Subject: Motion simulator cockpit for our training rooms

Hello,

We run driving and flight training rooms and need a one-seat motion simulator cockpit. Trainees sit in it with a wheel, pedals and three screens, and it moves under them in all six directions. We expect to take 40 a year, each running eight hours a day, 300 days a year, indoors on a concrete floor.

It must carry 250 kg: driver, seat, screens and controls. Driver and seat make up to 1,500 N of that. From the middle of its travel, taking one direction at a time, we need ±240 mm fore and aft and sideways, ±150 mm up and down, ±12° of roll and pitch, and ±20° of yaw. It should reach 500 mm/s along the floor, 300 mm/s vertically, and 5 m/s² in each of those directions.

Parked, it must stand within 2.3 x 2.3 m. Our ceilings are 2.5 m high and nothing may touch them in any pose. The machine itself may weigh 550 kg at most. Supply is single-phase 230 V, with a peak draw of 3.3 kW. People climb in and out all day, so keep the seat low.

Our equipment is fixed. Seats are side-mounted buckets with M8 holes 290 mm apart fore and aft, and mounts 384 to 444 mm across. Wheel bases take four M8 on a circle of 130 to 152 mm. Screens have VESA 100 backs.

The driver and an attendant must each be able to stop it. After a stop or a power cut, the cockpit must stay where it is.

A sheet-metal and machining shop will build it. At this volume it won't pay for press tools or moulds, and fitters assemble each machine by hand.

Regards,
Training Equipment

## Design

## What the moves ask for

I allow 180 kg for the cockpit and the leg parts that move with it, so 430 kg moves with full payload. A 5 m/s² sideways push is 430 × 5 = 2.15 kN. That is 30% of the machine's loaded weight, and painted steel may slide on concrete, so the base is anchored.

## Choosing the layout

| Choice | Taken | Rejected, and why |
|---|---|---|
| Motion | Six equal legs between base and cockpit | Three upright actuators give only heave, roll and pitch. Two slides, a turntable and a tilting top give all six, but stack several stages under the seat, and the lowest carries the rest |
| Cockpit | Hung between the upper leg joints, floor at 669 mm | Standing on top of them, the floor is at 909 mm or more. Entry is 240 mm higher, and the highest possible point rises to 2.49 m under a 2.5 m ceiling |
| Motor | Beside the leg, driving by belt | In line, its 192 mm lengthen the parked leg from 795 to 987 mm and lift the cockpit 0.22 m |
| Leg ends | Universal joints | A common rod end tilts about 15°. A leg swings up to 15° in sway, and the cockpit may tilt 12° more |

## Where the legs stand

The lower joints lie on a radius of 826 mm, 165 mm up. The upper ones lie on 693 mm, 826 mm up when parked. Each leg is then 795 mm long and covers 441 mm horizontally. A 300 mm stroke gives √(1,095² − 441²) − 661 = 341 mm of heave.

From mid-heave, the longest leg allows 269 mm of sway, 286 mm of surge, about 14° of pitch, 15° of roll and 22° of yaw.

## Thrust and speed of one leg

- **Speed:** at 240 mm of sway a leg takes up to 0.63 of the cockpit's speed, so 500 mm/s needs 316 mm/s. The leg is laid out for 350 mm/s.
- **Heave:** 430 × 14.8 / 6 / 0.83 = 1.28 kN when parked.
- **Sideways:** 2.15 / (3 × 0.47) = 1.53 kN, plus 0.80 kN of weight, makes 2.33 kN.

A 1 kW servo motor (3.2 N m, 3,000 rpm) drives a 25 x 10 ball screw through 24 and 30 teeth. At 2,625 rpm this gives 350 mm/s. The thrust is 3.2 × 2π × 0.9 / 0.010 × 1.25 = 2.26 kN, rated as 2.25 kN. The drives limit the peak to 4 kN, which covers bursts.

Two angular-contact bearings hold the screw's driven end, and an acetal guide steadies its tip inside the 45 mm rod. A piston with guide strips and a bronze bush guide the rod. Polyurethane buffers stop the piston at both ends, 2 mm beyond the stroke.

The nut is not keyed. Its torque, 4 kN × 10 mm / 2π = 6.4 N m, goes through locked threads to the universal joints. This saves a long keyway. In return, every 36° of twist changes the leg's length by 1 mm, and the controller must correct that.

## Joints that carry 4 kN

Each swivel shaft runs on two taper rollers. At its shoulder, 4 kN × 32 mm / 785 mm³ = 163 MPa, so it is 42CrMo4. The shoulder's 0.6 mm radius more than doubles that locally, so the shaft's fatigue life has to be worked out. The hinge turns on a needle bearing over a hardened race, clamped between the fork's ears.

## Base and cradle

The base is a welded six-sided rim of 4 mm channels. Each of its six feet takes two 12 mm concrete screw anchors.

Three outriggers carry the upper joints. Each is a box of folded 4 mm sides and windowed webs, bolted to a floor plate and a keel plate 100 mm apart. Rated thrust on both legs of a node gives 2 × 2.25 × 0.92 = 4.1 kN. Over 370 mm to the inner web's foot, that is 15 kN along floor and keel. Eight M8 in each hold about 22 kN by friction (18 kN preload, friction 0.15). Peak thrust on both legs would give 27 kN and slip them, so each outrigger also has six flush 8 mm pins in its floor joint and six in its keel joint. They carry the 27 kN without friction, at 27,000 / (6 × 8 × 3.7) = 152 MPa on the 4 mm plates, less the pins' chamfers.

At 4 kN on one leg, I estimate about 235 MPa at the outriggers' inner knee, which is S235's yield. Their sides are therefore S355MC, which takes the 4 mm bends and leaves 355 / 235 = 1.5 against yield.

## Seat, controls and screens

Slotted profiles carry the seat, pedals and wheel, so fitters can set them without drilling. The seat brackets slide on 6 mm bearers. Even with the seat at its narrowest, the brackets' uprights stand over the rails, so its weight hardly bends the bearers.

Three trusses would leave a wing unsupported, so four carry the shroud: two in front and one at each wing.

## Materials and processes

At 40 a year, laser cutting and bending need no dedicated tools. They ask for an inside radius of 4 mm in 4 mm steel, and reliefs where bends end.

| Pieces | Material | Process |
|---|---|---|
| Rim, cradle, brackets, cases, covers | Steel S235, 2 to 10 mm; outriggers' sides S355MC | Laser, bend, weld where needed, powder coat |
| Base spokes and bearers | S235 box tube | Saw, tap, weld |
| Shroud panels, screen clips | Aluminium 5052-H32, 3 mm | Laser, bend, powder coat |
| Uprights and rails | Aluminium 6063-T6 profile | Saw, drill, tap |
| Drive housing and lid | Aluminium 6061-T6 | Mill, anodise |
| Leg tube, nose, holder, piston | Aluminium 6061-T6 | Turn, drill |
| Braces and spacers | Aluminium 6061-T6 | Turn, powder coat |
| Rod | Steel C45 | Turn, mill flats, hard chrome |
| Forks, yokes, swivel housings | Steel C45 | Mill or turn; cheeks laser cut; nickel |
| Hinge races | 100Cr6 | Turn, harden, grind |

Motors, drives, screws, pins, bearings, belts, buffers, plugs and stop devices are bought.

## Power, cables and stopping

Three cabinets under the deck each hold two drives. Two cables run from there to each leg in a free loop past the lower joint.

The driver's stop sits on an outer upright beside the wheel. The attendant's is on a pendant with a 5 m lead, which also has the only reset. Both act on one safety relay, which drops two contactors and the drives' torque. The contactors also feed the spring-applied motor brakes, so a stop or a power cut closes all six.

## Assembly and service

1. Weld and coat the rim, then fit the joint seats, electrics and deck.
2. Build and close each leg on the bench, then pin it to the base.
3. Bolt the cradle together, ream its pin holes through both plates and set the pins in locking compound. Then add the seat frame, wheel mount, trusses and shroud.
4. Lower the cockpit, close the six upper forks, and test the earth bonds and stops.

With the cockpit supported, a leg comes off with two hinge pins and two plugs; one leg also has the cockpit's stop and earth cables tied to it. Its screw is greased at full stroke through a nipple in the tube.

## Check against the brief

- **Payload 250 kg:** steady thrust is met, about 0.8 kN a leg in mid-travel and an estimated 1.5 kN at the ends of sway, against 2.25 kN.
- **Travel:** met by stroke, as worked above. Joint angles and clearances at each end of travel and in combined poses are to be tested.
- **Speed:** met; 553 mm/s along the floor at 240 mm of sway, 382 mm/s vertically at the top.
- **Acceleration:** heave met. Sideways needs 2.33 kN in mid-travel, above the continuous rating but under the peak; end poses are to be tested.
- **Footprint:** met, 2.01 m wide and shorter than that, within 2.3 m.
- **Ceiling:** met. No upper joint can pass 165 + 1,095 = 1,260 mm. Adding 894 mm to the shroud's top and about 100 mm for tilt gives 2.25 m, under 2.5 m.
- **Mass:** met, 475 kg of the 550 kg allowed.
- **Supply:** 430 × 14.8 × 0.3 = 1.9 kW at the legs, about 2.5 kW from the mains, at the 300 mm/s asked for. At 400 mm/s, which the legs allow low down, it is about 3.3 kW, the whole limit, so the controller has to cap the heave speed. To be tested against 3.3 kW.
- **Seat load:** in heave, 1,500 × 14.8 / 9.8 / 4 = 566 N at each bracket end. Even 66 mm inside the rail's middle, it bends a 6 mm bearer to 566 × 66 / 378 = 99 MPa, against 235 MPa: met. The brackets' load in sideways pushes is still to be worked out.
- **Seat, wheel and VESA fits:** met; slots for 290 mm, 384 to 444 mm and circles of 130 to 152 mm, and holes 100 mm apart.
- **Low entry:** helped by the hung floor, a step at 305 mm and a side tread. The last rise, 673 − 305 = 368 mm, is about twice a stair's, and raising the step alone would still leave about 250 mm. A second step must be added about 490 mm up, clear of the moving cockpit.
- **Stops and holding:** provided; brake holding is to be tested.
- **Duty:** at 2.25 kN the screw lasts (22/2.25)³ × 10⁶ × 10 mm = 9,300 km. At a mean 0.1 m/s, a year is 860 km. The other bearings are to be tested.
- **No press tools or moulds:** met.

Besides the swivel shafts, two weak spots remain. The stress at the outriggers' inner knee is only an estimate, so it needs strain gauges. The sides' fatigue life at eight hours a day has to be worked out, and the hold of the clinch nuts in S355MC, a harder sheet, tried. With both legs of a node at 4 kN the knee could see up to 2 × 235 = 470 MPa, past this steel's yield, so the gauges must cover that case too. A controller limit against it isn't in the model yet, and a fault could override one: the sides must be thickened or the drives' 4 kN limit lowered. In full sway the shroud reaches about 1.06 m from the centre, and in full forward surge the seat rails reach about 1.15 m, both past the base, so the floor around it must be kept clear. Nothing sees to that, so this need is missed. It calls for a fence beyond that reach, with a gate switch in the stop circuit; the fence's line and the switch's wiring have to be worked out. It takes floor outside the 2.3 m square: do the training rooms have it?

The model that follows has no fence or second step yet. The fence, that step, the knee's strength and fatigue life, and the swivel shafts' fatigue life each hold up its release.

design.py (build123d, millimetres) builds the pieces and their assembly, and ends with product, the parts list, where each made piece names the folder of its shop programs. Its other words: bodies: what moves as one, the first standing still; joins: how the copies of a body hold; joints: a tree, each at 0 in the pose drawn; loops: pins that close a linkage; couples: gears, screws, belts and cables; cables: drawn only; order: each copy with the way it comes from, and how far; show: about six seconds of the product at work; stands: false if it is held, hung or bolted down; mounted: what a wall, door or bench holds; beside: lies by the product; carries: the load of its use; yearly: how many are made in a year; spec: the ratings, loads, sizes and flows of such a product; drives: what moves each axis; tools: tool points with their payload. Part 1 of 5:

FILE: design.py
"""Hexapod motion simulator: six ball-screw legs carry a cockpit with a three-screen shroud. Parked; the driver faces -y."""
import math

from build123d import *


# ---------------------------------------------------------------- standard sizes
PITCH = {3: 0.5, 4: 0.7, 5: 0.8, 6: 1, 8: 1.25, 10: 1.5, 12: 1.75}
CLEARANCE = {3: 3.4, 4: 4.5, 5: 5.5, 6: 6.6, 8: 9, 10: 11, 12: 13.5}
HEADS = {"Cap": {3: (5.5, 3, 2.5), 4: (7, 4, 3), 5: (8.5, 5, 4), 6: (10, 6, 5), 8: (13, 8, 6), 10: (16, 10, 8)},  # across, high, key
         "Button": {4: (7.6, 2.2, 2.5), 5: (9.5, 2.75, 3), 6: (10.5, 3.3, 4), 8: (14, 4.4, 5)}}
NORM = {"Cap": "ISO4762", "Button": "ISO7380"}
NUTS = {6: (10, 5.2), 8: (13, 6.8)}  # across flats, high
CLINCH_HOLE = 10.5  # for a self-clinching nut M8
BEND_RADIUS = {2: 2, 3: 4, 4: 4, 6: 8}  # inside, by thickness
THIN, SHEET, PLATE, HEAVY = 2, 3, 4, 6  # the stock thicknesses
X, Y, Z = Vector(1, 0, 0), Vector(0, 1, 0), Vector(0, 0, 1)
HERE = Location()
BOTH = (1, -1)
UPWARD = (Align.CENTER, Align.CENTER, Align.MIN)


# ---------------------------------------------------------------- places and directions
def sin(a):
    return math.sin(math.radians(a))


def cos(a):
    return math.cos(math.radians(a))


def tan(a):
    return math.tan(math.radians(a))


def way(bearing, rise=0):
    return Vector(cos(bearing) * cos(rise), sin(bearing) * cos(rise), sin(rise))


def ring(radius, count, start=0):
    return [(radius * cos(start + 360 * k / count), radius * sin(start + 360 * k / count)) for k in range(count)]


def grid(xs, ys):
    return [(x, y) for x in xs for y in ys]


def mirrored(half):
    """A closed outline from its half above the x axis."""
    return half + [(x, -y, *r) for x, y, *r in half[::-1] if y]


def facing(origin, normal, along=None):
    """The plane through origin with that normal; its x axis lies as near to along as it can."""
    normal = Vector(normal).normalized()
    along = Vector(along) if along is not None else (X if abs(normal.X) < 0.9 else Y)
    return Plane(origin, x_dir=along - normal * along.dot(normal), z_dir=normal)


def level(z, up=1):
    return facing((0, 0, z), Z * up)


def point(place, p):
    return (place * Pos(Vector(p))).position


def heading(place, v):
    return point(place, v) - place.position


def flat(plane, *points):
    """Points in space, as the plane's own x and y."""
    return [(q.X, q.Y) for q in (plane.to_local_coords(Vector(p)) for p in points)]


def corner(a, b, c):
    """The point where three planes meet."""
    n, d = [p.z_dir for p in (a, b, c)], [p.z_dir.dot(p.origin) for p in (a, b, c)]
    return (n[1].cross(n[2]) * d[0] + n[2].cross(n[0]) * d[1] + n[0].cross(n[1]) * d[2]) / n[0].dot(n[1].cross(n[2]))


def on(plane, points):
    return [plane.location * Pos(x, y) for x, y in points]


def toward(normal, *points):
    return [facing(p, normal).location for p in points]


# ---------------------------------------------------------------- sketches
def outline(points, r=0):
    """A polygon with corners of radius r; a third number is that corner's own radius."""
    with BuildSketch() as sketch:
        Polygon(*[p[:2] for p in points], align=None)
        for x, y, *own in points:
            if radius := (own or [r])[0]:
                fillet(sketch.vertices().sort_by_distance((x, y, 0))[0], radius)
    return sketch.sketch


def oblong(x0, y0, x1, y1, r=0):
    return outline([(x0, y0), (x1, y0), (x1, y1), (x0, y1)], r)


def disc(d, x=0, y=0):
    with BuildSketch() as sketch:
        with Locations((x, y)):
            Circle(d / 2)
    return sketch.sketch


def slot(a, b, width):
    with BuildSketch() as sketch:
        SlotCenterPoint(((a[0] + b[0]) / 2, (a[1] + b[1]) / 2), b, width)
    return sketch.sketch


def curved_slot(radius, start, sweep, width):
    with BuildSketch() as sketch:
        SlotArc(Edge.make_circle(radius, start_angle=start, end_angle=start + sweep), width)
    return sketch.sketch


def hexagon(flats, x=0, y=0, turn=0):
    return outline([(x + u, y + v) for u, v in ring(flats / 2 / cos(30), 6, turn)])


# ---------------------------------------------------------------- features, each inside a BuildPart
def wall(plane, t, sketch):
    """Sheet or plate on the plane, t thick along its normal."""
    extrude((plane * sketch).faces(), t, dir=plane.z_dir)


def pocket(plane, depth, *sketches):
    extrude([f for s in sketches for f in (plane * s).faces()], depth, dir=plane.z_dir, mode=Mode.SUBTRACT)


def pierce(plane, t, *sketches):
    pocket(plane.offset(-0.2), t + 0.4, *sketches)


def turned(profile, mode=Mode.ADD):
    """A body of revolution about z from its (diameter, z) corners; a third number is a corner's radius."""
    revolve((Plane.XZ * outline([(d / 2, *rest) for d, *rest in profile])).faces(), Axis.Z, mode=mode)


def sleeve(bore, d, z0, z1, edge=0):
    """The profile of a ring, with its outer edges broken."""
    outside = [(d - 2 * edge, z0), (d, z0 + edge), (d, z1 - edge), (d - 2 * edge, z1)] if edge else [(d, z0), (d, z1)]
    return [(bore, z0), *outside, (bore, z1)]


def folded(plane, a, b, angle):
    """The plane of a flange on the edge a to b, which has the sheet on its left: origin at b, x toward a, y along the flange."""
    start, end = plane.from_local_coords(b), plane.from_local_coords(a)
    along = (end - start).normalized()
    return Plane(start, x_dir=along, z_dir=plane.z_dir.rotate(Axis((0, 0, 0), along), angle))


def fold_angle(plane, a, b, normal):
    """The bend that gives the flange on a to b this normal."""
    unbent = folded(plane, a, b, 0)
    return math.degrees(math.atan2(-Vector(normal).dot(unbent.y_dir), Vector(normal).dot(unbent.z_dir)))


def flange(plane, t, a, b, angle, leg, r=None, ends=(60, 60)):
    """Bends a flange on to the edge a to b. leg is its depth from the sharp corner, or its sketch; ends is how far the edge is cut back beside it."""
    r, length = r or BEND_RADIUS[t], math.dist(a, b)
    unbent, bent = folded(plane, a, b, 0), folded(plane, a, b, angle)
    back = (r + t * (angle > 0)) * tan(abs(angle) / 2)
    if isinstance(leg, (int, float)):
        leg = outline([(0, 0), (length, 0), (length, leg, t), (0, leg, t)])
    pierce(unbent, t, oblong(-ends[0], -back, length + ends[1], 1))
    section = Plane(unbent.from_local_coords((0, -back, t)), x_dir=unbent.x_dir, z_dir=unbent.y_dir) * oblong(0, 0, length, t)
    axis = Axis(unbent.from_local_coords((0, -back, t + r if angle > 0 else -r)), unbent.x_dir * math.copysign(1, angle))
    revolve(section.faces(), axis, abs(angle))
    wall(bent, t, leg - oblong(-3000, -3000, 3000, back))
    return bent


def channel(plane, t, half_length, half_width, leg):
    """A U: its web on the plane, along x, with a leg on each side."""
    wall(plane, t, oblong(-half_length, -half_width, half_length, half_width))
    return [flange(plane, t, (s * half_length, s * half_width), (-s * half_length, s * half_width), 90, leg) for s in BOTH]


def bores(places, d, start, end):
    """Holes under each place, from start to end below it."""
    with Locations(*[p * Pos(0, 0, -end) for p in places]):
        Cylinder(d / 2, end - start, align=UPWARD, mode=Mode.SUBTRACT)


def blind_bores(places, d, start, end):
    """Holes that end in a drill's point."""
    bores(places, d, start, end)
    with Locations(*[p * Pos(0, 0, -end) * Rot(180, 0, 0) for p in places]):
        Cone(d / 2, 0, 0.3 * d, align=UPWARD, mode=Mode.SUBTRACT)


class Screws:
    """A pattern of like screws. Each place is the seat of a head, with the shank along -z; grip is what lies between the head and a nut or a profile."""

    def __init__(self, kind, d, length, places, grip=None):
        self.kind, self.d, self.length, self.places, self.grip = kind, d, length, list(places), grip
        self.name = f"{kind} screw M{d}x{length}"

    def at(self, *frames):
        return Screws(self.kind, self.d, self.length, [f * p for f in frames for p in self.places], self.grip)

    def only(self, *which):
        return Screws(self.kind, self.d, self.length, [self.places[k] for k in which], self.grip)


def clear(*patterns):
    for s in patterns:
        bores(s.places, CLEARANCE[s.d], -0.2, s.length + 0.2)


def tap(*patterns, beyond=3):
    """Tapped holes that run through."""
    for s in patterns:
        bores(s.places, s.d, -0.2, s.length + beyond)


def tap_blind(*patterns):
    for s in patterns:
        depth = s.length + 2 * PITCH[s.d]
        bores(s.places, s.d, 0, depth)
        bores(s.places, round(s.d - PITCH[s.d] + 0.01, 1), depth, depth + 2.5 * PITCH[s.d])


def make_plate(plane, t, sketch, cleared=(), tapped=(), cuts=()):
    """A flat piece: its outline, windows and screw holes."""
    with BuildPart() as plate:
        wall(plane, t, sketch)
        if cuts:
            pierce(plane, t, *cuts)
        clear(*cleared)
        tap(*tapped)
    return plate.part


def make_turned(profile):
    with BuildPart() as piece:
        turned(profile)
    return piece.part


# ---------------------------------------------------------------- standard fasteners
def make_screw(kind, d, length):
    across, high, key = HEADS[kind][d]
    crown = [(across, 0.9 * high), (across - 0.2 * high, high)] if kind == "Cap" else [(across, 0.15 * high), (0.8 * across, 0.65 * high), (1.3 * key, high)]
    with BuildPart() as screw:
        turned([(0, -length), (d, -length), (d, 0), (across, 0), *crown, (0, high)])
        pocket(level(high, -1), 0.55 * high, hexagon(key))
    return screw.part


def make_nut(d, flats=None, high=None):
    flats, high = (flats, high) if flats else NUTS[d]
    with BuildPart() as nut:
        wall(Plane.XY, high, hexagon(flats) - disc(d))
    return nut.part


def make_lock_nut(d, across, high):
    with BuildPart() as nut:
        turned(sleeve(d, across, 0, high))
        pierce(Plane.XY, high, *[Rot(0, 0, a) * oblong(across / 2 - 2, -2, across, 2) for a in (0, 90, 180, 270)])
    return nut.part


def make_dowel(d, length):
    return make_turned(sleeve(0, d, 0, length, 0.1 * d))


def make_spring_pin(d, length):
    """ISO 8752, as driven in."""
    return make_turned(sleeve(0.6 * d, d, 0, length, 0.1 * d))


def make_clinch_nut():
    return make_turned([(8, -1.4), (CLINCH_HOLE, -1.4), (CLINCH_HOLE, 0), (12.7, 0), (12.7, 5.5), (8, 5.5)])


# ================================================================ the six legs
CORNER_BEARINGS = (-90, 30, 150)  # the base's short sides
NODE_BEARINGS = (-30, 90, 210)  # the base's long sides, and the cockpit's nodes
LOWER_R, LOWER_SPREAD, LOWER_Z = 763, 316, 165  # lower joint: out, to each side, up
UPPER_R, UPPER_SPREAD, UPPER_Z = 690, 63, 826  # upper joint, parked
STUB_RISE, NODE_SPLAY = 35, 15  # lean of the swivel axes
STROKE, LEAD = 300, 10


class Leg:
    """The frames of one leg: tube and rod have z along the leg, the swivels z along their own axes; y is a hinge pin."""

    def __init__(self, bearing, side):
        node = bearing + 60 * side
        self.lower = way(bearing) * LOWER_R + way(bearing + 90 * side) * LOWER_SPREAD + Z * LOWER_Z
        self.upper = way(node) * UPPER_R + way(node - 90 * side) * UPPER_SPREAD + Z * UPPER_Z
        self.along = (self.upper - self.lower).normalized()
        foot, head = way(bearing + 30 * side, STUB_RISE), way(node - NODE_SPLAY * side, -STUB_RISE)
        self.tube, self.rod = facing(self.lower, self.along, foot).location, facing(self.lower, self.along, head).location
        self.lower_swivel, self.upper_swivel = facing(self.lower, foot, self.along).location, facing(self.upper, head, -self.along).location
        self.lower_seat, self.upper_seat = facing(self.lower, foot, Z).location, facing(self.upper, head, Z).location
        self.corner = Pos(self.lower.X, self.lower.Y) * Rot(0, 0, bearing + 30 * side)
        self.side, self.long_side = side, Rot(0, 0, node)


LEGS = [Leg(bearing, side) for bearing in CORNER_BEARINGS for side in BOTH]
LEG_LENGTH = (LEGS[0].upper - LEGS[0].lower).length

# ---------------------------------------------------------------- universal joint: a swivel on two taper rollers, and a pin in a needle bearing
SWIVEL_D, SWIVEL_FOOT, SWIVEL_FACE, RIB_D = 62, -75, -30, 37
TAPER_BORE, TAPER_D, TAPER_WIDE, TAPER_CUP = 20, 42, 15, 12  # bearing 32004
TAPER_BACKS, TAPER_SEAT, TAPER_CORNER = (-32, -64.5), TAPER_BORE + 0.015, 0.6
LOCK_NUT_D, LOCK_NUT_HIGH = 32, 9.6  # GUK M20x1 with its nylon collar
SWIVEL_RIB = (TAPER_BACKS[0] - TAPER_WIDE, TAPER_BACKS[1] + TAPER_WIDE)
HEAD_D, HEAD_Z, HEAD_FLATS = 42, (-20, 17), 30.7  # the flats are ground to +-0.01
NEEDLE_BORE, NEEDLE_D, NEEDLE_WIDE, NEEDLE_LEAD = 16, 22, 22, 0.7  # needle bearing HK1622
NEEDLE_SEAT = NEEDLE_D - 0.02  # N6
PIN_D, PIN_LONG, PIN_THREAD, PIN_TIP = 12, 60, 10, 16  # the shoulder is shorter than the fork is wide, so the nut clamps both ears on to the race
FORK_IN, FORK_OUT, EAR_R, EAR_CORNER, THRUST_T = 18.5, 30.5, 17, 12, 3
SWIVEL_SCREWS = Screws("Cap", 5, 50, on(level(SWIVEL_FACE), ring(25.5, 6, 30)))
SWIVEL_DOWEL, SWIVEL_DOWELS = (4, 10), on(level(SWIVEL_FOOT - HEAVY + 1), ring(26, 2, 60))  # they locate a housing on its seat
DOWEL_PLAY = 0.3  # in a seat the first dowel's hole is reamed; the second is wider by this, and only clocks the housing
SWIVEL_HOUSING = [(TAPER_D + 1, SWIVEL_FOOT), *sleeve(0, SWIVEL_D, SWIVEL_FOOT, SWIVEL_FACE, 1)[1:-1], (TAPER_D + 1, SWIVEL_FACE), (TAPER_D, SWIVEL_FACE - 0.5),
                  (TAPER_D, SWIVEL_RIB[0]), (RIB_D, SWIVEL_RIB[0]), (RIB_D, SWIVEL_RIB[1]), (TAPER_D, SWIVEL_RIB[1]), (TAPER_D, SWIVEL_FOOT + 0.5)]
SWIVEL_THREAD = (TAPER_BORE, 1, SWIVEL_FOOT + 0.6, TAPER_BACKS[1] + 1)  # diameter, pitch, from, to
# Quenched and tempered bar: 4 kN at the pin give 160 MPa at the shoulder, which has the largest radius that the cone allows.
SWIVEL_SHAFT = [(0, SWIVEL_THREAD[2]), (TAPER_BORE - 1.2, SWIVEL_THREAD[2]), (TAPER_BORE, SWIVEL_THREAD[2] + 0.6), (TAPER_BORE, SWIVEL_THREAD[3]), (TAPER_SEAT, SWIVEL_THREAD[3] + 1),
                (TAPER_SEAT, TAPER_BACKS[0], TAPER_CORNER), (27, TAPER_BACKS[0]), (27, TAPER_BACKS[0] + 1),
                (TAPER_D - 1, TAPER_BACKS[0] + 1), (TAPER_D - 1, HEAD_Z[0] - 0.5), (HEAD_D, HEAD_Z[0]), (HEAD_D, HEAD_Z[1] - 2), (HEAD_D - 4, HEAD_Z[1]), (0, HEAD_Z[1])]
RACE_BORE, RACE_HALF = PIN_D + 0.02, FORK_IN - 0.02  # the needles' inner raceway, 60 HRC and ground to h5
# End play: the race, 36.96 +-0.01, loses 0.04 under the nut's 20 kN. The head and two washers of 3 -0.05 leave 0.20 to 0.34 of it free


def dowel_holes(*seats, play=DOWEL_PLAY):
    """The holes for the dowels of the swivels on these seats."""
    for place, wider in zip(SWIVEL_DOWELS, (0, play)):
        blind_bores([seat * place * Rot(180, 0, 0) for seat in seats], SWIVEL_DOWEL[0] + wider, -2, SWIVEL_DOWEL[1] + 1)


def make_swivel_housing():
    with BuildPart() as housing:
        turned(SWIVEL_HOUSING)
        clear(SWIVEL_SCREWS)
        dowel_holes(HERE, play=0)
    return housing.part


def make_swivel_shaft():
    with BuildPart() as shaft:
        turned(SWIVEL_SHAFT)
        for s in BOTH:  # the flats that the fork runs on
            pocket(facing((0, s * HEAD_FLATS / 2, 0), Y * s, Z), HEAD_D, oblong(HEAD_Z[0] - 2, -HEAD_D, HEAD_D, HEAD_D))
        with Locations(*toward(Y, (0, HEAD_FLATS / 2, 0))):
            CounterSinkHole(NEEDLE_SEAT / 2, NEEDLE_SEAT / 2 + NEEDLE_LEAD, counter_sink_angle=90)
    return shaft.part


def make_taper_cup():
    return make_turned([(33, 0), (TAPER_D - 1.6, 0), (TAPER_D, 0.8), (TAPER_D, TAPER_CUP), (38.4, TAPER_CUP)])


def make_taper_cone():
    """The inner ring, and its rollers as one cone."""
    return make_turned([(TAPER_BORE, 1), (33.4, 1), (38.3, TAPER_CUP), (29, TAPER_CUP + 1), (29, TAPER_WIDE), (TAPER_BORE + 1.6, TAPER_WIDE), (TAPER_BORE, TAPER_WIDE - 0.8)])


def make_needle_bearing():
    """A drawn cup is oversize until it is pressed in."""
    return make_turned(sleeve(NEEDLE_BORE + 0.03, NEEDLE_D + 0.02, -NEEDLE_WIDE / 2, NEEDLE_WIDE / 2, 0.5))


def make_hinge_race():
    return make_turned(sleeve(RACE_BORE, NEEDLE_BORE, -RACE_HALF, RACE_HALF, 0.3))


def make_thrust_washer():
    return make_turned(sleeve(NEEDLE_BORE + 0.2, 28, 0, THRUST_T))


def make_hinge_pin():
    """ISO 7379 shoulder screw."""
    d, tip = PIN_D - 0.03, -PIN_LONG - PIN_TIP
    with BuildPart() as pin:
        turned([(0, tip), (PIN_THREAD, tip), (PIN_THREAD, -PIN_LONG), (d - 1, -PIN_LONG), (d, 0.5 - PIN_LONG), (d, 0), (18, 0), (18, 8), (16, 9), (0, 9)])
        pocket(level(9, -1), 5, hexagon(6))
    return pin.part


def make_pin_nut():
    """DIN 6927 flange nut, with a locking crown."""
    with BuildPart() as nut:
        wall(Plane.XY, 9.4, hexagon(15) - disc(PIN_THREAD))
        turned([(PIN_THREAD, 0), (21.8, 0), (21.8, 1.5), (14, 3), (14, 11.4), (PIN_THREAD, 11.4)])
    return nut.part


# ---------------------------------------------------------------- drive housing: two plates on posts, with the belt between them
LID_Z, HOUSING_Z = (48, 76), (102, 130)  # lower and upper plate
HOUSING_BACK, HOUSING_WAIST, HOUSING_NECK, LID_NOSE, HOUSING_NOSE = -58, 64, 108, 138, 173
HOUSING_HALF, NECK_HALF = 70, 59
BELT_PITCH, BELT_TEETH, SCREW_TEETH, MOTOR_TEETH, BELT_WIDE = 5, 72, 30, 24, 20  # HTD 360-5M
SCREW_R, MOTOR_R = (teeth * BELT_PITCH / 2 / math.pi for teeth in (SCREW_TEETH, MOTOR_TEETH))
BELT_SPAN = (BELT_TEETH - (SCREW_TEETH + MOTOR_TEETH) / 2) * BELT_PITCH / 2
MOTOR_X = round(BELT_SPAN - (SCREW_R - MOTOR_R) ** 2 / 2 / BELT_SPAN, 1)
MOTOR_SIDE, MOTOR_PILOT, MOTOR_PCD, MOTOR_SHAFT, MOTOR_Z = 80, 70, 90, 19, (112, 304)
MOTOR_PLAY = 1.5  # the motor slides this far each way to tension the belt
PULLEY_Z, BELT_Z, SHAFT_END = (77, 108), 89, 77.5
THRUST_BORE, THRUST_D, THRUST_WIDE, THRUST_Z = 20, 47, 14, 122  # two bearings 7204 B
THRUST_TOP, THRUST_SHOULDER = THRUST_Z + 2 * THRUST_WIDE, 40
SPIGOT_D, SHIM_T = 53, 0.5  # the holder's pilot; the shim is chosen so that the holder's screws nip the outer rings by 0.03
# A leg's two leads are laid, with their plugs on, into grooves in the housing's nose, where a bar squeezes them by 1 mm
LEAD_D, CABLE_X, CABLE_Y, GROMMET_X, GROMMET_HOLE = 9, 162.5, 14, 152, 16
CLAMP_X, CLAMP_HALF, CLAMP_Z = CABLE_X + LEAD_D / 2 - 1, 29, HOUSING_Z[0] + 7
END_POCKET_D, END_POCKET_DEEP = 30, 10
FORK_Z, FORK_HALF, FORK_WIDE = (36, LID_Z[0]), 20, 52
FORK_GAP = mirrored([(-FORK_HALF, FORK_IN + 1), (5 - FORK_HALF, FORK_IN), (FORK_HALF - 5, FORK_IN), (FORK_HALF, FORK_IN + 1)])  # it flares to lead the swivel's head in
POSTS = grid((-40, 48), (-54, 54))
ROWS = (LID_Z[1] - 9, HOUSING_Z[0] + 9)  # the guard's screws
TAPER_ANGLE = math.degrees(math.atan2(HOUSING_HALF - NECK_HALF, HOUSING_NECK - HOUSING_WAIST))
TIE_BOLTS = Screws("Cap", 8, 90, on(level(HOUSING_Z[1]), POSTS), grip=HOUSING_Z[1] - LID_Z[0])
FORK_SCREWS = Screws("Cap", 8, 25, on(level(FORK_Z[0], -1), grid((-10, 10), (-42, 42))))
HOLDER_SEAT = HOUSING_Z[0] + 7
HOLDER_SCREWS = Screws("Cap", 6, 35, on(level(HOLDER_SEAT, -1), ring(31.5, 4, 45)))
MOTOR_HOLES = [(MOTOR_X + x, y) for x, y in ring(MOTOR_PCD / 2, 4, 45)]
KEY_WAYS = [(x, y) for x, y in MOTOR_HOLES if x < LID_NOSE]  # a key reaches the inner motor screws through the lid
CABLE_CLAMP_SCREWS = Screws("Button", 4, 10, toward(X, *[(CLAMP_X + SHEET, s * (CLAMP_HALF - 6), CLAMP_Z) for s in BOTH]))
MOTOR_SCREWS = Screws("Cap", 6, 20, on(level(HOUSING_Z[0], -1), MOTOR_HOLES))
GUARD_SCREWS = Screws("Button", 4, 10, [
    *toward(-X, *[(HOUSING_BACK - THIN, y, z) for y, z in grid((-18, 18), ROWS)]),
    *[p for s in BOTH for p in toward(Y * s, *[(x, s * (HOUSING_HALF + THIN), z) for x, z in grid((-14, 22), ROWS)])],
    *[p * Pos(0, 0, THIN) for s in BOTH for p in toward(way(s * (90 - TAPER_ANGLE)), *[((HOUSING_WAIST + HOUSING_NECK) / 2, s * (HOUSING_HALF + NECK_HALF) / 2, z) for z in ROWS])]])

# motor cover: a frame inside, a strap over it, and two vented sides
COVER_BACK, COVER_TOP, COVER_R = 58, 373, 10
COVER_TAB, COVER_STAYS, COVER_STAY_D = (84, 148), [(164, 62), (166, 215)], 8
SIDE_FOOT_SCREWS, SIDE_HEAD_SCREWS = (Screws("Button", 4, length, [p for s in BOTH for p in toward(Y * s, *[(x, s * (NECK_HALF + THIN), z) for x, z in spots])])
                                      for length, spots in ((10, [(127, ROWS[0]), (127, ROWS[1]), (161, ROWS[1])]), (6, [(76, COVER_TOP - 12), (153, COVER_TOP - 12), COVER_TAB])))
COVER_STAY_SCREWS = Screws("Button", 4, 10, [p for s in BOTH for p in toward(Y * s, *[(x, s * (NECK_HALF + THIN), z) for x, z in COVER_STAYS])])
STRAP_FOOT_SCREWS = Screws("Button", 4, 10, toward(X, *[(HOUSING_NOSE + THIN, y, ROWS[1] + 6) for y in (-44, 44)]))
STRAP_Z, STRAP_HEEL = LID_Z[0] - THIN, 90  # the strap's foot lies under the lid
STRAP_HEEL_SCREWS = Screws("Button", 5, 8, on(level(STRAP_Z, -1), grid((98, 113, 128), (-46, 46))))
STRAP_HEAD_SCREWS = Screws("Button", 4, 6, toward(X, *[(HOUSING_NOSE + THIN, y, 327) for y in (-44, 44)]) + on(level(COVER_TOP + THIN), grid((78, 149), (-44, 44))))
VENT_FIRST, VENT_STEP, VENT_PITCH, VENT_R, VENT_WEB = (140, 180), (-18, 10.5), 21, 9, 2.6
VENT_ROWS = ((0, 1, 2, 3), (1, 2), (0, 1, 2, 3), (0, 2, 3), (0, 1, 3), (0, 1, 2, 3))


def housing_outline(nose):
    return mirrored([(HOUSING_BACK, HOUSING_HALF, 6), (HOUSING_WAIST, HOUSING_HALF, 10), (HOUSING_NECK, NECK_HALF, 40), (nose, NECK_HALF, 2)])


def motor_recess():
    return oblong(MOTOR_X - MOTOR_SIDE / 2 - 2, -MOTOR_SIDE / 2 - 1, MOTOR_X + MOTOR_SIDE / 2 + 2, MOTOR_SIDE / 2 + 1, 8)


def sliding(x, y, width):
    return slot((x - MOTOR_PLAY, y), (x + MOTOR_PLAY, y), width)


def clamp_recess():
    return oblong(CLAMP_X, -CLAMP_HALF - 5, HOUSING_NOSE + 12, CLAMP_HALF + 5, 4.5)


def cable_grooves():
    return [slot((CABLE_X, s * CABLE_Y), (HOUSING_NOSE + 5, s * CABLE_Y), LEAD_D) for s in BOTH]


def make_drive_housing():
    top, thick = level(HOUSING_Z[1], -1), HOUSING_Z[1] - HOUSING_Z[0]
    with BuildPart() as housing:
        wall(top, thick, outline(housing_outline(HOUSING_NOSE)))
        pocket(top, HOUSING_Z[1] - THRUST_Z + SHIM_T, disc(SPIGOT_D))
        pocket(top, HOUSING_Z[1] - MOTOR_Z[0], motor_recess())
        pierce(top, thick, disc(THRUST_SHOULDER), sliding(MOTOR_X, 0, MOTOR_PILOT + 0.2), *[sliding(x, y, CLEARANCE[6]) for x, y in MOTOR_HOLES])
        pierce(top, thick, clamp_recess(), *cable_grooves())
        clear(TIE_BOLTS, HOLDER_SCREWS)
        bores(HOLDER_SCREWS.places, 11, -10, 0)
        tap_blind(GUARD_SCREWS, SIDE_FOOT_SCREWS, STRAP_FOOT_SCREWS, CABLE_CLAMP_SCREWS)
    return housing.part


def make_cable_clamp():
    return make_plate(Plane.YZ.offset(CLAMP_X), SHEET, oblong(-CLAMP_HALF, HOUSING_Z[0], CLAMP_HALF, 2 * CLAMP_Z - HOUSING_Z[0], 2), [CABLE_CLAMP_SCREWS])


def make_housing_lid():
    top = level(LID_Z[1], -1)
    with BuildPart() as lid:
        wall(top, LID_Z[1] - LID_Z[0], outline(housing_outline(LID_NOSE)))
        pocket(top, END_POCKET_DEEP, disc(END_POCKET_D), disc(END_POCKET_D, MOTOR_X))
        pierce(top, LID_Z[1] - LID_Z[0], *[disc(CLEARANCE[8], x, y) for x, y in KEY_WAYS])
        clear(TIE_BOLTS)
        tap(FORK_SCREWS, beyond=20)
        tap_blind(GUARD_SCREWS, SIDE_FOOT_SCREWS, STRAP_HEEL_SCREWS)
    return lid.part


HOUSING_POST = sleeve(8.5, 18, 0, HOUSING_Z[0] - LID_Z[1], 0.5)


def make_housing_post():
    return make_turned(HOUSING_POST)


def make_belt_guard():  # in two halves that meet behind the tube
    high, half = HOUSING_Z[1] - LID_Z[0], HOUSING_HALF + THIN
    side = HOUSING_WAIST - HOUSING_BACK + THIN + THIN * tan(TAPER_ANGLE / 2)
    end = facing((HOUSING_BACK - THIN, 0, LID_Z[0]), X, Z)
    with BuildPart() as guard:
        wall(end, THIN, oblong(0, 0.2, high, half))
        cheek = flange(end, THIN, (high, half), (0, half), 90, oblong(0, 0, high, side))
        flange(cheek, THIN, (high, side), (0, side), TAPER_ANGLE, 44)
        clear(GUARD_SCREWS)
    return guard.part


def fork_ear():
    return outline([(-FORK_HALF, FORK_Z[0]), (-FORK_HALF, -EAR_R, EAR_CORNER), (FORK_HALF, -EAR_R, EAR_CORNER), (FORK_HALF, FORK_Z[0])])


def make_lower_fork():
    with BuildPart() as fork:
        wall(level(FORK_Z[0]), FORK_Z[1] - FORK_Z[0], oblong(-FORK_HALF, -FORK_WIDE, FORK_HALF, FORK_WIDE))
        for start in (FORK_IN, -FORK_OUT):
            wall(Plane.XZ.offset(start), FORK_OUT - FORK_IN, fork_ear())
        pocket(level(FORK_Z[0], -1), FORK_Z[0] + EAR_R, outline(FORK_GAP))
        bores(toward(Y, (0, 0, 0)), PIN_D, -FORK_OUT, FORK_OUT)
        clear(FORK_SCREWS)
    return fork.part


def make_cover_frame():
    top = level(COVER_TOP, -1)
    half, foot = NECK_HALF - 5, COVER_TOP - HOUSING_Z[1]
    wide = 2 * half
    back_edge = [(0, 0), (wide, 0), (wide, foot - 32), (wide + 5, foot - 32), (wide + 5, foot), (-5, foot), (-5, foot - 32), (0, foot - 32)]
    with BuildPart() as frame:
        wall(top, THIN, oblong(COVER_BACK, -NECK_HALF, HOUSING_NOSE, NECK_HALF))
        flange(top, THIN, (HOUSING_NOSE, -half), (HOUSING_NOSE, half), 90, 52, r=COVER_R - THIN)
        back = flange(top, THIN, (COVER_BACK, half), (COVER_BACK, -half), 90, outline(back_edge))
        for ends in ([(wide + 5, foot - 32), (wide + 5, foot - 4)], [(-5, foot - 4), (-5, foot - 32)]):
            flange(back, THIN, *ends, 90, COVER_TAB[0] + 9 - COVER_BACK, ends=(4, 4))
        for s in BOTH:
            ends = [(HOUSING_NOSE - COVER_R - 1, s * NECK_HALF), (COVER_BACK + 5, s * NECK_HALF)][::s]
            flange(top, THIN, *ends, 90, 22)
        tap(SIDE_HEAD_SCREWS, STRAP_HEAD_SCREWS)
    return frame.part


def make_cover_strap():
    half, top, bottom = NECK_HALF + THIN, COVER_TOP + THIN, STRAP_Z
    face = facing((HOUSING_NOSE + THIN, 0, 0), -X, Z)
    with BuildPart() as strap:
        wall(face, THIN, oblong(bottom, -half, top, half))
        flange(face, THIN, (top, -half), (top, half), 90, HOUSING_NOSE + THIN - COVER_BACK, r=COVER_R)
        flange(face, THIN, (bottom, half), (bottom, -half), 90, HOUSING_NOSE + THIN - STRAP_HEEL, r=COVER_R)
        pierce(level(bottom), THIN, *[disc(GROMMET_HOLE, GROMMET_X, s * CABLE_Y) for s in BOTH])
        for s in BOTH:  # each hole opens to the heel's edge, under the lid, so that the strap slides on over the finished leads
            pierce(level(bottom), THIN, Pos(0, s * CABLE_Y) * oblong(STRAP_HEEL - 1, -(LEAD_D + 0.5) / 2, GROMMET_X, (LEAD_D + 0.5) / 2))
        clear(STRAP_FOOT_SCREWS, STRAP_HEAD_SCREWS, STRAP_HEEL_SCREWS)
    return strap.part


def make_cover_side():
    """Each vent is a hexagon with a Y left standing in it."""
    half = VENT_WEB / 2
    rhomb = outline([(half / sin(60), 0), (VENT_R / 2, VENT_R * sin(60) - 2 * half), (VENT_R, 0), (VENT_R / 2, 2 * half - VENT_R * sin(60))])
    spots = [(VENT_FIRST[0] + VENT_STEP[0] * i, VENT_FIRST[1] + VENT_STEP[1] * i + VENT_PITCH * j) for j, row in enumerate(VENT_ROWS) for i in row]
    edge = [(HOUSING_NECK + 3, LID_Z[0]), (HOUSING_NOSE, LID_Z[0], COVER_R + 0.5), (HOUSING_NOSE, COVER_TOP, COVER_R + 0.5), (COVER_BACK, COVER_TOP),
            (COVER_BACK, HOUSING_Z[1] + 0.5), (HOUSING_NECK + 3, HOUSING_Z[1] + 0.5)]
    return make_plate(Plane.XZ.offset(NECK_HALF), THIN, outline(edge), [SIDE_FOOT_SCREWS, SIDE_HEAD_SCREWS, COVER_STAY_SCREWS], cuts=[Pos(x, z) * Rot(0, 0, a) * rhomb for x, z in spots for a in (60, 180, 300)])


def make_cover_stay():
    """Ties the two sides of the cover together."""
    with BuildPart() as stay:
        turned(sleeve(0, COVER_STAY_D, -NECK_HALF, NECK_HALF))
        tap_blind(Screws("Button", 4, COVER_STAY_SCREWS.length - THIN, [level(s * NECK_HALF, s).location for s in BOTH]))
    return stay.part


def make_grommet(hole, bore, across):
    """Its groove takes a thin sheet, from z = 0 down."""
    lip = [(across, 0), (across, 1), (across - 2, 2), (bore + 1, 2), (bore, 1.5)]
    return make_turned([(hole, 0), *lip, *[(d, -THIN - z) for d, z in lip[::-1]], (hole, -THIN)])


# ---------------------------------------------------------------- motor and belt
SCREW_END = 17
KEYS = {SCREW_END: (5, 3), MOTOR_SHAFT: (6, 3.5)}  # DIN 6885: width, depth in the shaft
KEY_Z = (81, 105)
ROTOR_D, ROTOR_Z = 40, (132, 232)
PLUG_Z = 258  # the motor's two plugs
END_SCREW = Screws("Cap", 6, 16, on(level(PULLEY_Z[0] - 2, -1), [(0, 0)]))


def keyed_end(d):
    """The keyway and the tapped centre of a shaft that carries a pulley."""
    width, depth = KEYS[d]
    pocket(facing((d / 2 - depth, 0, 0), X, Z), width, slot((KEY_Z[0] + width / 2, 0), (KEY_Z[1] - width / 2, 0), width))
    bores(END_SCREW.places, END_SCREW.d, 0, END_SCREW.length + 3)


def make_key(d):
    width, depth = KEYS[d]
    return make_plate(facing((d / 2 - depth, 0, 0), X, Z), width, slot((KEY_Z[0] + width / 2, 0), (KEY_Z[1] - width / 2, 0), width))


def rotor_profile(play=0, gap=0):
    """The journals and the magnet stack; with play and air gap, the room that they turn in."""
    low, high = ROTOR_Z[0] - gap, ROTOR_Z[1] + gap
    return [(0, PULLEY_Z[1]), (25 + play, PULLEY_Z[1]), (25 + play, low), (ROTOR_D + gap, low), (ROTOR_D + gap, high), (15 + play, high), (15 + play, ROTOR_Z[1] + 55 + play), (0, ROTOR_Z[1] + 55 + play)]


def make_motor_case():
    half = MOTOR_SIDE / 2
    with BuildPart() as motor:
        wall(level(MOTOR_Z[0]), MOTOR_Z[1] - MOTOR_Z[0] - 26, oblong(-half, -half, half, half, 8))
        turned(sleeve(0, MOTOR_PILOT, MOTOR_Z[0] - 3, MOTOR_Z[1]))
        wall(level(PLUG_Z), 20, oblong(half, -26, half + 17, 26, 3))
        turned(rotor_profile(0.6, 1), Mode.SUBTRACT)
        bores(MOTOR_SCREWS.at(Pos(-MOTOR_X, 0)).places, 6, 0, MOTOR_SCREWS.length + 3)
    return motor.part


def make_motor_rotor():
    with BuildPart() as rotor:
        turned(sleeve(0, MOTOR_SHAFT, SHAFT_END, PULLEY_Z[1]))
        turned(rotor_profile())
        keyed_end(MOTOR_SHAFT)
    return rotor.part


BELT_LAND, BELT_BACK, TOOTH_DEEP = 0.57, 1.2, 2
BELT_LEAN = math.degrees(math.asin((SCREW_R - MOTOR_R) / MOTOR_X))


def make_pulley(bore, count, flanged):
    """Only the motor's pulley has flanges: the screw's slides into the belt from below."""
    width, depth = KEYS[bore]
    pitch_r, low, high = count * BELT_PITCH / 2 / math.pi, BELT_Z - BELT_WIDE / 2 - 0.5, BELT_Z + BELT_WIDE / 2 + 0.5
    tip, rim = pitch_r - BELT_LAND - 0.05, round(2 * pitch_r + 4) if flanged else 33
    groove = [(tip, -1.9), (tip - TOOTH_DEEP - 0.2, -1.1), (tip - TOOTH_DEEP - 0.2, 1.1), (tip, 1.9)]
    teeth = [(r * cos(a), r * sin(a)) for k in range(count) for r, s in groove for a in [360 * (k + 0.5) / count + math.degrees(s / tip)]]
    with BuildPart() as pulley:
        wall(level(low), high - low, outline(teeth))
        turned(sleeve(0, rim, PULLEY_Z[0], low))
        turned([(0, high), (rim, high), (rim, high + 1.5), (31, high + 1.5), (31, PULLEY_Z[1]), (0, PULLEY_Z[1])])
        pierce(level(PULLEY_Z[0]), PULLEY_Z[1] - PULLEY_Z[0], disc(bore) + oblong(0, -width / 2, bore / 2 - depth + width + 0.2, width / 2))
    return pulley.part


def belt_point(s, h):
    """The point s along the upper half of the belt's pitch line, from the back of the screw's pulley, and h outside it."""
    wrap, span = SCREW_R * math.radians(90 + BELT_LEAN), MOTOR_X * cos(BELT_LEAN)
    if s > wrap + span:
        a = 90 - BELT_LEAN - math.degrees((s - wrap - span) / MOTOR_R)
        return MOTOR_X + (MOTOR_R + h) * cos(a), (MOTOR_R + h) * sin(a)
    a, straight = 180 - math.degrees(min(s, wrap) / SCREW_R), max(s - wrap, 0)
    return (SCREW_R + h) * cos(a) + straight * cos(BELT_LEAN), (SCREW_R + h) * sin(a) - straight * sin(BELT_LEAN)


def make_belt():
    tooth = [(-1.7, -BELT_LAND), (-0.9, -BELT_LAND - TOOTH_DEEP), (0.9, -BELT_LAND - TOOTH_DEEP), (1.7, -BELT_LAND)]
    inside = [belt_point((k + 0.5) * BELT_PITCH + s, h) for k in range(BELT_TEETH // 2) for s, h in tooth]
    large, small = SCREW_R + BELT_BACK, MOTOR_R + BELT_BACK
    spans = outline(mirrored([(x + r * sin(BELT_LEAN), r * cos(BELT_LEAN)) for x, r in ((MOTOR_X, small), (0, large))]))
    return make_plate(level(BELT_Z - BELT_WIDE / 2), BELT_WIDE, spans + disc(2 * large) + disc(2 * small, MOTOR_X), cuts=[outline(mirrored(inside[::-1]))])


def make_end_washer():
    return make_turned(sleeve(6.4, 24, PULLEY_Z[0] - 2, PULLEY_Z[0]))


# ---------------------------------------------------------------- ball screw, tube and rod
TUBE_D, TUBE_BORE, TUBE_Z, TUBE_THREAD, FINE = 88, 76, (134, 593), 78, 1.5
NOSE_Z, BUSH_D, BUSH_Z, WIPER_D, WIPER_WIDE = (562, 601), 50, (562, 592), 53, 7  # inside
ROD_D, ROD_BORE, ROD_Z, ROD_THREAD, PLUG_THREAD, STUD_THREAD = 45, 33, (234, 700), 42, 35, 20
SCREW_D, SCREW_TOP, TIP_D, GUIDE_WIDE = 25, 544, 15, 14
NUT_D, NUT_FLANGE, NUT_FLATS, NUT_Z = 40, 62, 48, (170, 182, 232)
PISTON_D, PISTON_Z, BAND_ROOT, BAND_Z = 75.2, (NUT_Z[1], 252), 73, (190, 215)
# At full stroke the nipple meets a groove between the piston's two bands, and a drilling leads from there to the nut's port.
GREASE_ROOT, GREASE_Z, GREASE_WAY, TOP_BAND_Z = 71, (221, 245), 4, (246.5, 250.5)
GREASE_PORT = toward(-X, (-GREASE_ROOT / 2, 0, GREASE_Z[0] + GREASE_WAY))[0]
AIR_WAY, AIR_WAYS = 8, ring(28.5, 2, 90)  # through the piston; they also take a pin spanner
LANDING, LANDING_Z = (64, 74), (THRUST_TOP + 4, PISTON_Z[0] - 2)  # the piston lands on this buffer 2 mm under the parked pose, 8 before any metal meets

COLLAR_D, COLLAR_Z = 58, (612, 638)
BLOCK_HALF, BLOCK_Z, CHEEK_R = 27, (704, 750), 18
THREADED = 18  # length of the large threads
NIPPLE = toward(-X, (-TUBE_D / 2, 0, 545))[0]
BREATHER = toward(X, (TUBE_D / 2, 0, 300))[0]  # behind the motor cover
SPANNER_FLATS, ROD_FLATS_Z, NOSE_HOLES, NOSE_HOLE = 41, (685, 697), ring(35, 2, 90), 5  # for spanners
# The three threads that carry the nut's 6.4 N m are drawn to their shoulders with 120 N m, on high-strength locking compound. The rod turns freely, so none needs timing
YOKE_DOWEL = (6, 50)  # two of them line up the pin holes of both cheeks
YOKE_DOWELS = toward(Y, *[(x, -YOKE_DOWEL[1] / 2, sum(BLOCK_Z) / 2) for x in (-18, 18)])
NUT_SCREWS = Screws("Cap", 6, 25, on(level(NUT_Z[0], -1), ring(25.5, 4, 45)))
COLLAR_SCREWS = [Rot(0, 0, a) * toward(X, (ROD_D / 2 + 6, 0, sum(COLLAR_Z) / 2))[0] for a in (0, 90)]
CHEEK_SCREWS = Screws("Cap", 6, 25, toward(-Y, *[(x, -FORK_OUT, z) for x, z in grid((-17, 17), (BLOCK_Z[0] + 11, BLOCK_Z[1] - 11))]))


def male(d, tip, shoulder):
    """A fine thread from its tip to a shoulder: lead-in, crest and relief."""
    s, root = math.copysign(1, shoulder - tip), d - 2.4
    return [(root, tip), (d, tip + s * 1.2), (d, shoulder - s * 3), (root, shoulder - s * 3), (root, shoulder)]


def female(d, mouth, s, bore):
    """A fine thread from its mouth along s, which ends in a relief."""
    end = mouth + s * (THREADED + 3)
    return [(d + 1, mouth), (d, mouth + s * 0.5), (d, end - s * 3), (d + 0.4, end - s * 3), (d + 0.4, end), (bore, end)]


SPIGOT_Z = THRUST_Z + 1
BEARING_HOLDER = [(THRUST_D + 1, SPIGOT_Z), (SPIGOT_D - 1, SPIGOT_Z), (SPIGOT_D - 0.03, SPIGOT_Z + 0.5), (SPIGOT_D - 0.03, HOUSING_Z[1]), (TUBE_D, HOUSING_Z[1]), (TUBE_D, TUBE_Z[0]),
                  *male(TUBE_THREAD, THRUST_TOP + 4, TUBE_Z[0])[::-1], (THRUST_SHOULDER, THRUST_TOP + 4), (THRUST_SHOULDER, THRUST_TOP), (THRUST_D, THRUST_TOP), (THRUST_D, SPIGOT_Z + 0.5)]
LEG_TUBE = [(TUBE_D, TUBE_Z[0]), (TUBE_D, TUBE_Z[1]), *female(TUBE_THREAD, TUBE_Z[1], -1, TUBE_BORE), *female(TUBE_THREAD, TUBE_Z[0], 1, TUBE_BORE)[::-1]]
TUBE_NOSE = [(BUSH_D + 1, NOSE_Z[0]), (TUBE_BORE - 2, NOSE_Z[0]), (TUBE_THREAD - 2.4, NOSE_Z[0] + 0.8), *male(TUBE_THREAD, TUBE_Z[1] - THREADED, TUBE_Z[1]), (TUBE_D, TUBE_Z[1]), (TUBE_D, NOSE_Z[1] - 2),
             (TUBE_D - 4, NOSE_Z[1]), (WIPER_D + 1, NOSE_Z[1]), (WIPER_D, NOSE_Z[1] - 0.5), (WIPER_D, NOSE_Z[1] - WIPER_WIDE), (ROD_D + 1, NOSE_Z[1] - WIPER_WIDE), (ROD_D + 1, BUSH_Z[1]),
             (BUSH_D, BUSH_Z[1]), (BUSH_D, NOSE_Z[0] + 0.5)]
PISTON = [(NUT_D + 1, PISTON_Z[0]), (PISTON_D - 2, PISTON_Z[0]), (PISTON_D, PISTON_Z[0] + 1), *sleeve(PISTON_D, BAND_ROOT, *BAND_Z), *sleeve(PISTON_D, GREASE_ROOT, *GREASE_Z),
          *sleeve(PISTON_D, BAND_ROOT, *TOP_BAND_Z), (PISTON_D, PISTON_Z[1] - 0.5), (PISTON_D - 1, PISTON_Z[1]), *female(ROD_THREAD, PISTON_Z[1], -1, NUT_D), (NUT_D, PISTON_Z[0] + 0.5)]
ROD = [(ROD_BORE, ROD_Z[0]), *male(ROD_THREAD, ROD_Z[0], PISTON_Z[1]), (ROD_D, PISTON_Z[1]), (ROD_D, ROD_Z[1]), *female(PLUG_THREAD, ROD_Z[1], -1, ROD_BORE)]
ROD_PLUG = [(0, ROD_Z[1] - THREADED), *male(PLUG_THREAD, ROD_Z[1] - THREADED, ROD_Z[1]), (ROD_D, ROD_Z[1]), (ROD_D, BLOCK_Z[0]), *male(STUD_THREAD, BLOCK_Z[0] + 30, BLOCK_Z[0])[::-1], (0, BLOCK_Z[0] + 30)]
STOP_COLLAR = sleeve(ROD_D + 0.05, COLLAR_D, *COLLAR_Z, 1)
TIP_GUIDE = sleeve(TIP_D - 0.04, ROD_BORE - 0.3, SCREW_TOP, SCREW_TOP + GUIDE_WIDE, 1)


def make_bearing_holder():
    with BuildPart() as holder:
        turned(BEARING_HOLDER)
        tap(HOLDER_SCREWS, beyond=15)
    return holder.part


def make_leg_tube():
    with BuildPart() as tube:
        turned(LEG_TUBE)
        bores([NIPPLE, BREATHER], 8, -1, 10)
    return tube.part


def make_tube_nose():
    with BuildPart() as nose:
        turned(TUBE_NOSE)
        blind_bores(on(level(NOSE_Z[1]), NOSE_HOLES), NOSE_HOLE, 0, NOSE_HOLE)
    return nose.part


def spanner_flats(z0, z1):
    pocket(level(z0), z1 - z0, *[oblong(-ROD_D, s * SPANNER_FLATS / 2, ROD_D, s * ROD_D) for s in BOTH])


def make_piston():
    with BuildPart() as piston:
        turned(PISTON)
        tap_blind(NUT_SCREWS)
        pierce(level(PISTON_Z[0]), PISTON_Z[1] - PISTON_Z[0], *[disc(AIR_WAY, x, y) for x, y in AIR_WAYS])
        bores([GREASE_PORT], GREASE_WAY, -1, GREASE_ROOT / 2)
    return piston.part


def make_rod():
    with BuildPart() as rod:
        turned(ROD)
        spanner_flats(*ROD_FLATS_Z)
    return rod.part


def make_rod_plug():
    with BuildPart() as plug:
        turned(ROD_PLUG)
        spanner_flats(ROD_Z[1], BLOCK_Z[0])
    return plug.part


def make_stop_collar():
    with BuildPart() as collar:
        turned(STOP_COLLAR)
        bores(COLLAR_SCREWS, 6, -2, 10)
    return collar.part


def make_tip_guide():
    return make_turned(TIP_GUIDE)


def make_yoke_block():
    with BuildPart() as block:
        wall(level(BLOCK_Z[0]), BLOCK_Z[1] - BLOCK_Z[0], oblong(-BLOCK_HALF, -FORK_IN, BLOCK_HALF, FORK_IN) - disc(STUD_THREAD))
        tap(CHEEK_SCREWS, beyond=2 * FORK_IN)
        bores(YOKE_DOWELS, YOKE_DOWEL[0], -YOKE_DOWEL[1], 0)
    return block.part


def cheek_outline():
    top = LEG_LENGTH + CHEEK_R
    return outline([(-BLOCK_HALF, BLOCK_Z[0], 2), (BLOCK_HALF, BLOCK_Z[0], 2), (BLOCK_HALF, BLOCK_Z[1], 10), (CHEEK_R - 2, top, CHEEK_R - 3), (2 - CHEEK_R, top, CHEEK_R - 3), (-BLOCK_HALF, BLOCK_Z[1], 10)])


def make_yoke_cheek():
    with BuildPart() as cheek:
        wall(Plane.XZ.offset(FORK_IN), FORK_OUT - FORK_IN, cheek_outline() - disc(PIN_D, 0, LEG_LENGTH))
        clear(CHEEK_SCREWS)
        blind_bores(YOKE_DOWELS, YOKE_DOWEL[0], -YOKE_DOWEL[1] / 2, 1)
    return cheek.part


def make_ball_screw():
    clip = SCREW_TOP + GUIDE_WIDE + 0.1
    with BuildPart() as screw:
        turned([(0, SHAFT_END), (SCREW_END, SHAFT_END), (SCREW_END, PULLEY_Z[1]), (THRUST_BORE, PULLEY_Z[1]), (THRUST_BORE, THRUST_TOP), (SCREW_D, THRUST_TOP), (SCREW_D, SCREW_TOP),
                (TIP_D, SCREW_TOP), (TIP_D, clip), (14.3, clip), (14.3, clip + 1.1), (TIP_D, clip + 1.1), (TIP_D, clip + 4), (0, clip + 4)])
        keyed_end(SCREW_END)
    return screw.part


def make_ball_nut():
    with BuildPart() as nut:
        turned([(SCREW_D + 0.1, NUT_Z[0]), (NUT_FLANGE, NUT_Z[0]), (NUT_FLANGE, NUT_Z[1]), (NUT_D - 0.02, NUT_Z[1]), (NUT_D - 0.02, NUT_Z[2]), (SCREW_D + 0.1, NUT_Z[2])])
        pierce(level(NUT_Z[0]), NUT_Z[1] - NUT_Z[0], *[oblong(-NUT_FLANGE, s * NUT_FLATS / 2, NUT_FLANGE, s * NUT_FLANGE) for s in BOTH])
        bores([GREASE_PORT], GREASE_WAY, 0, GREASE_ROOT / 2)
        clear(NUT_SCREWS)
    return nut.part


def make_thrust_outer():
    return make_turned([*sleeve(39, THRUST_D, 0, THRUST_WIDE, 0.8), (39, 13), (29.6, 13), (29.6, 1), (39, 1)])


def make_thrust_inner():
    return make_turned(sleeve(THRUST_BORE, 29, 0, THRUST_WIDE))


def make_circlip():
    return make_plate(level(SCREW_TOP + GUIDE_WIDE + 0.15), 1, disc(19.5) - disc(14.3) - oblong(0, -1, 12, 1))


def make_bearing_shim():
    return make_turned(sleeve(THRUST_SHOULDER + 2, SPIGOT_D - 1, THRUST_Z - SHIM_T, THRUST_Z))


def make_wear_band(low, high):
    return make_turned(sleeve(BAND_ROOT, TUBE_BORE - 0.1, low + 0.1, high - 0.1))


def make_nose_bush():
    return make_turned(sleeve(ROD_D + 0.06, BUSH_D, *BUSH_Z, 0.5))


def make_wiper():
    low = NOSE_Z[1] - WIPER_WIDE
    return make_turned([(ROD_D + 1, low), (WIPER_D, low), (WIPER_D, NOSE_Z[1]), (ROD_D + 3, NOSE_Z[1]), (ROD_D, NOSE_Z[1] + 1), (ROD_D, NOSE_Z[1] - 1)])


def make_buffer():
    return make_turned(sleeve(BUSH_D + 2, 70, NOSE_Z[0] - 8, NOSE_Z[0], 1))


def make_landing_buffer():
    return make_turned(sleeve(*LANDING, *LANDING_Z, 1))


def make_breather():
    with BuildPart() as breather:
        turned([(5, -5), (8, -5), (8, 0), (10, 0), (10, 7), (0, 7), (0, 5), (5, 5)])
        wall(Plane.XY, 4, hexagon(12) - disc(5))
    return breather.part


def make_set_screw():
    with BuildPart() as screw:
        turned([(0, -6), (4, -6), (6, -5), (6, 0), (0, 0)])
        pocket(level(0, -1), 2.5, hexagon(3))
    return screw.part


def make_grease_nipple():
    with BuildPart() as nipple:
        turned([(3, -5), (8, -5), (8, 7), (11, 7), (11, 16), (9, 17), (0, 17), (0, 15), (3, 15)])
        wall(Plane.XY, 7, hexagon(14) - disc(3))
    return nipple.part


# ================================================================ the base
SHORTS, LONGS = [Rot(0, 0, a) for a in CORNER_BEARINGS], [Rot(0, 0, a) for a in NODE_BEARINGS]  # x points outward
SHORT_R, LONG_R, CORNER_CUT = 780, 660, 47  # the rim's faces, and how much of each the corner takes
SHORT_WIDE, LONG_WIDE = 130, 192
FOOT_T, RIM_Z, DECK_Z = 10, 82, 170
DECK_SHORT, DECK_LONG, DECK_EYE, DECK_GAP = 650, 530, 80, 2
SPOKE_WIDE, SPOKE_HIGH, SPOKE_WALL, SPOKE_START, BEARER_X = 50, 30, 3, 40, 240
SPOKE_Z, SOCKET_Z = RIM_Z - SPOKE_HIGH / 2, 39
DECK_POSTS, STEP_POST = (130, 360), 600
UNDERLAY_Z = DECK_Z - SHEET - THIN
HEX_PITCH, HEX_FLATS = 58, 46  # the honeycomb of deck and shroud
DECK_PATTERN = ((0, 2, 4, 6, 8), (1, 5, 9, 11), (2, 4, 6, 8, 12), (3, 9, 11))  # half pitches along the seam, row by row
DECK_FIRST = (133, 96)
ANCHORS = [(-6, -100), (-6, 100)]
SEAT_SCREWS = Screws("Cap", 10, 20, on(level(RIM_Z + HEAVY), grid((-68, -100), (-72, 72))))
BEAM_SCREWS = Screws("Cap", 6, 10, on(level(RIM_Z), mirrored([(680, 140), (740, 153)])))  # they plug the holes for a transport wheel's bracket
DECK_SCREWS = Screws("Button", 5, 8, on(level(DECK_Z), [(DECK_LONG - 17, s * y) for s in BOTH for y in (40, 220, 410)]))  # on a long side
POST_SCREWS = Screws("Button", 5, 16, on(level(DECK_Z), [(x, 0) for x in DECK_POSTS]))


def half_side(own, other):
    """Half the length of a hexagon's side that lies own from the middle, between sides that lie other from it."""
    return (other - own * cos(60)) / sin(60)


def by_seam(u, v, s):
    """The point of a deck sector u along its seam on side s, and v in from it."""
    return u * cos(60) + v * sin(60), s * (u * sin(60) - v * cos(60))


UNDERLAY_SCREWS = Screws("Button", 4, 6, on(level(DECK_Z), [by_seam(u, 28, s) for s in BOTH for u in (120, 310)]))
CORNER_FRAMES = [SHORTS[k] * Pos(SHORT_R, s * half_side(SHORT_R, LONG_R)) * Rot(0, 0, 30 * s) for k in range(3) for s in BOTH]

# the cases under the deck: back, front, half width, height
CABINET, POWER_BOX, CONTROLLER = (215, 500, 180, 76), (380, 635, 195, 76), (450, 550, 62, 52)
CASE_FLOOR = RIM_Z + THIN
CABINET_SCREWS = Screws("Button", 6, 8, on(level(CASE_FLOOR), grid((BEARER_X, CABINET[1] - 14), (-164, 164))))
BOX_SCREWS, POWER_SCREWS = (Screws("Button", 6, 8, on(level(CASE_FLOOR), grid(xs, (0,)))) for xs in ((462, 538), (400, 518)))


def beam(out, other, wide, leg):
    """A rim channel, mitred at both ends; leg(length, height) is its outer wall."""
    top, half = level(RIM_Z, -1), half_side(out, other)
    nose, end, inner = CORNER_CUT * sin(30) + PLATE, half - CORNER_CUT, half - wide * tan(30)
    wall(top, PLATE, outline(mirrored([(out, half - nose / sin(30)), (out - nose * cos(30), half - nose * sin(30)), (out - wide, inner)])))
    flange(top, PLATE, (out, -end), (out, end), 90, leg(2 * end, RIM_Z - FOOT_T))
    flange(top, PLATE, (out - wide, inner - 6), (out - wide, 6 - inner), 90, 60)


def make_short_beam():
    with BuildPart() as piece:
        beam(SHORT_R, LONG_R, SHORT_WIDE, lambda long, high: oblong(0, 0, long, high) - oblong(long / 2 - 26, 17, long / 2 + 26, 2 * high, 3))
        clear(SEAT_SCREWS.at(*[SHORTS[0].inverse() * leg.corner for leg in LEGS[:2]]))
        tap(BEAM_SCREWS)
    return piece.part


def make_long_beam():
    with BuildPart() as piece:
        beam(LONG_R, SHORT_R, LONG_WIDE, lambda long, high: oblong(0, 0, long, high) - Pos(long / 2, high) * outline([(-258, 1), (-228, -17), (228, -17), (258, 1)]))
        clear(SEAT_SCREWS.at(*[LONGS[0].inverse() * leg.corner for leg in (LEGS[0], LEGS[3])]))
        tap(CABINET_SCREWS)
    return piece.part


def make_corner_plate():
    half = CORNER_CUT * cos(30) - 2.5
    return make_plate(Plane.YZ.offset(-CORNER_CUT * sin(30) - PLATE), PLATE, oblong(-half, FOOT_T, half, RIM_Z))


def make_foot():
    edge = mirrored([(4, 42, 15), (38, 78), (24, 132), (-18, 146), (-66, 124), (-130, 50)])
    return make_plate(Plane.XY, FOOT_T, outline(edge, 10), cuts=[disc(CLEARANCE[12], x, y) for x, y in ANCHORS])


def make_anchor_bolt():
    """The head of a floor anchor with its washer, drawn down to the floor."""
    with BuildPart() as bolt:
        turned([(0, -FOOT_T), (12, -FOOT_T), (12, 0), (24, 0), (24, 2.5), (0, 2.5)])
        wall(level(2.5), 7.5, hexagon(18))
    return bolt.part


def make_corner_doubler():
    return make_plate(level(RIM_Z - PLATE, -1), FOOT_T, outline(mirrored([(-30, 38), (-57, 84), (-112, 84)]), 4), tapped=[SEAT_SCREWS])


def box_tube(plane, length, height=SPOKE_HIGH):
    half, high = SPOKE_WIDE / 2, height / 2
    wall(plane, length, oblong(-half, -high, half, high, SPOKE_WALL) - oblong(SPOKE_WALL - half, SPOKE_WALL - high, half - SPOKE_WALL, high - SPOKE_WALL))
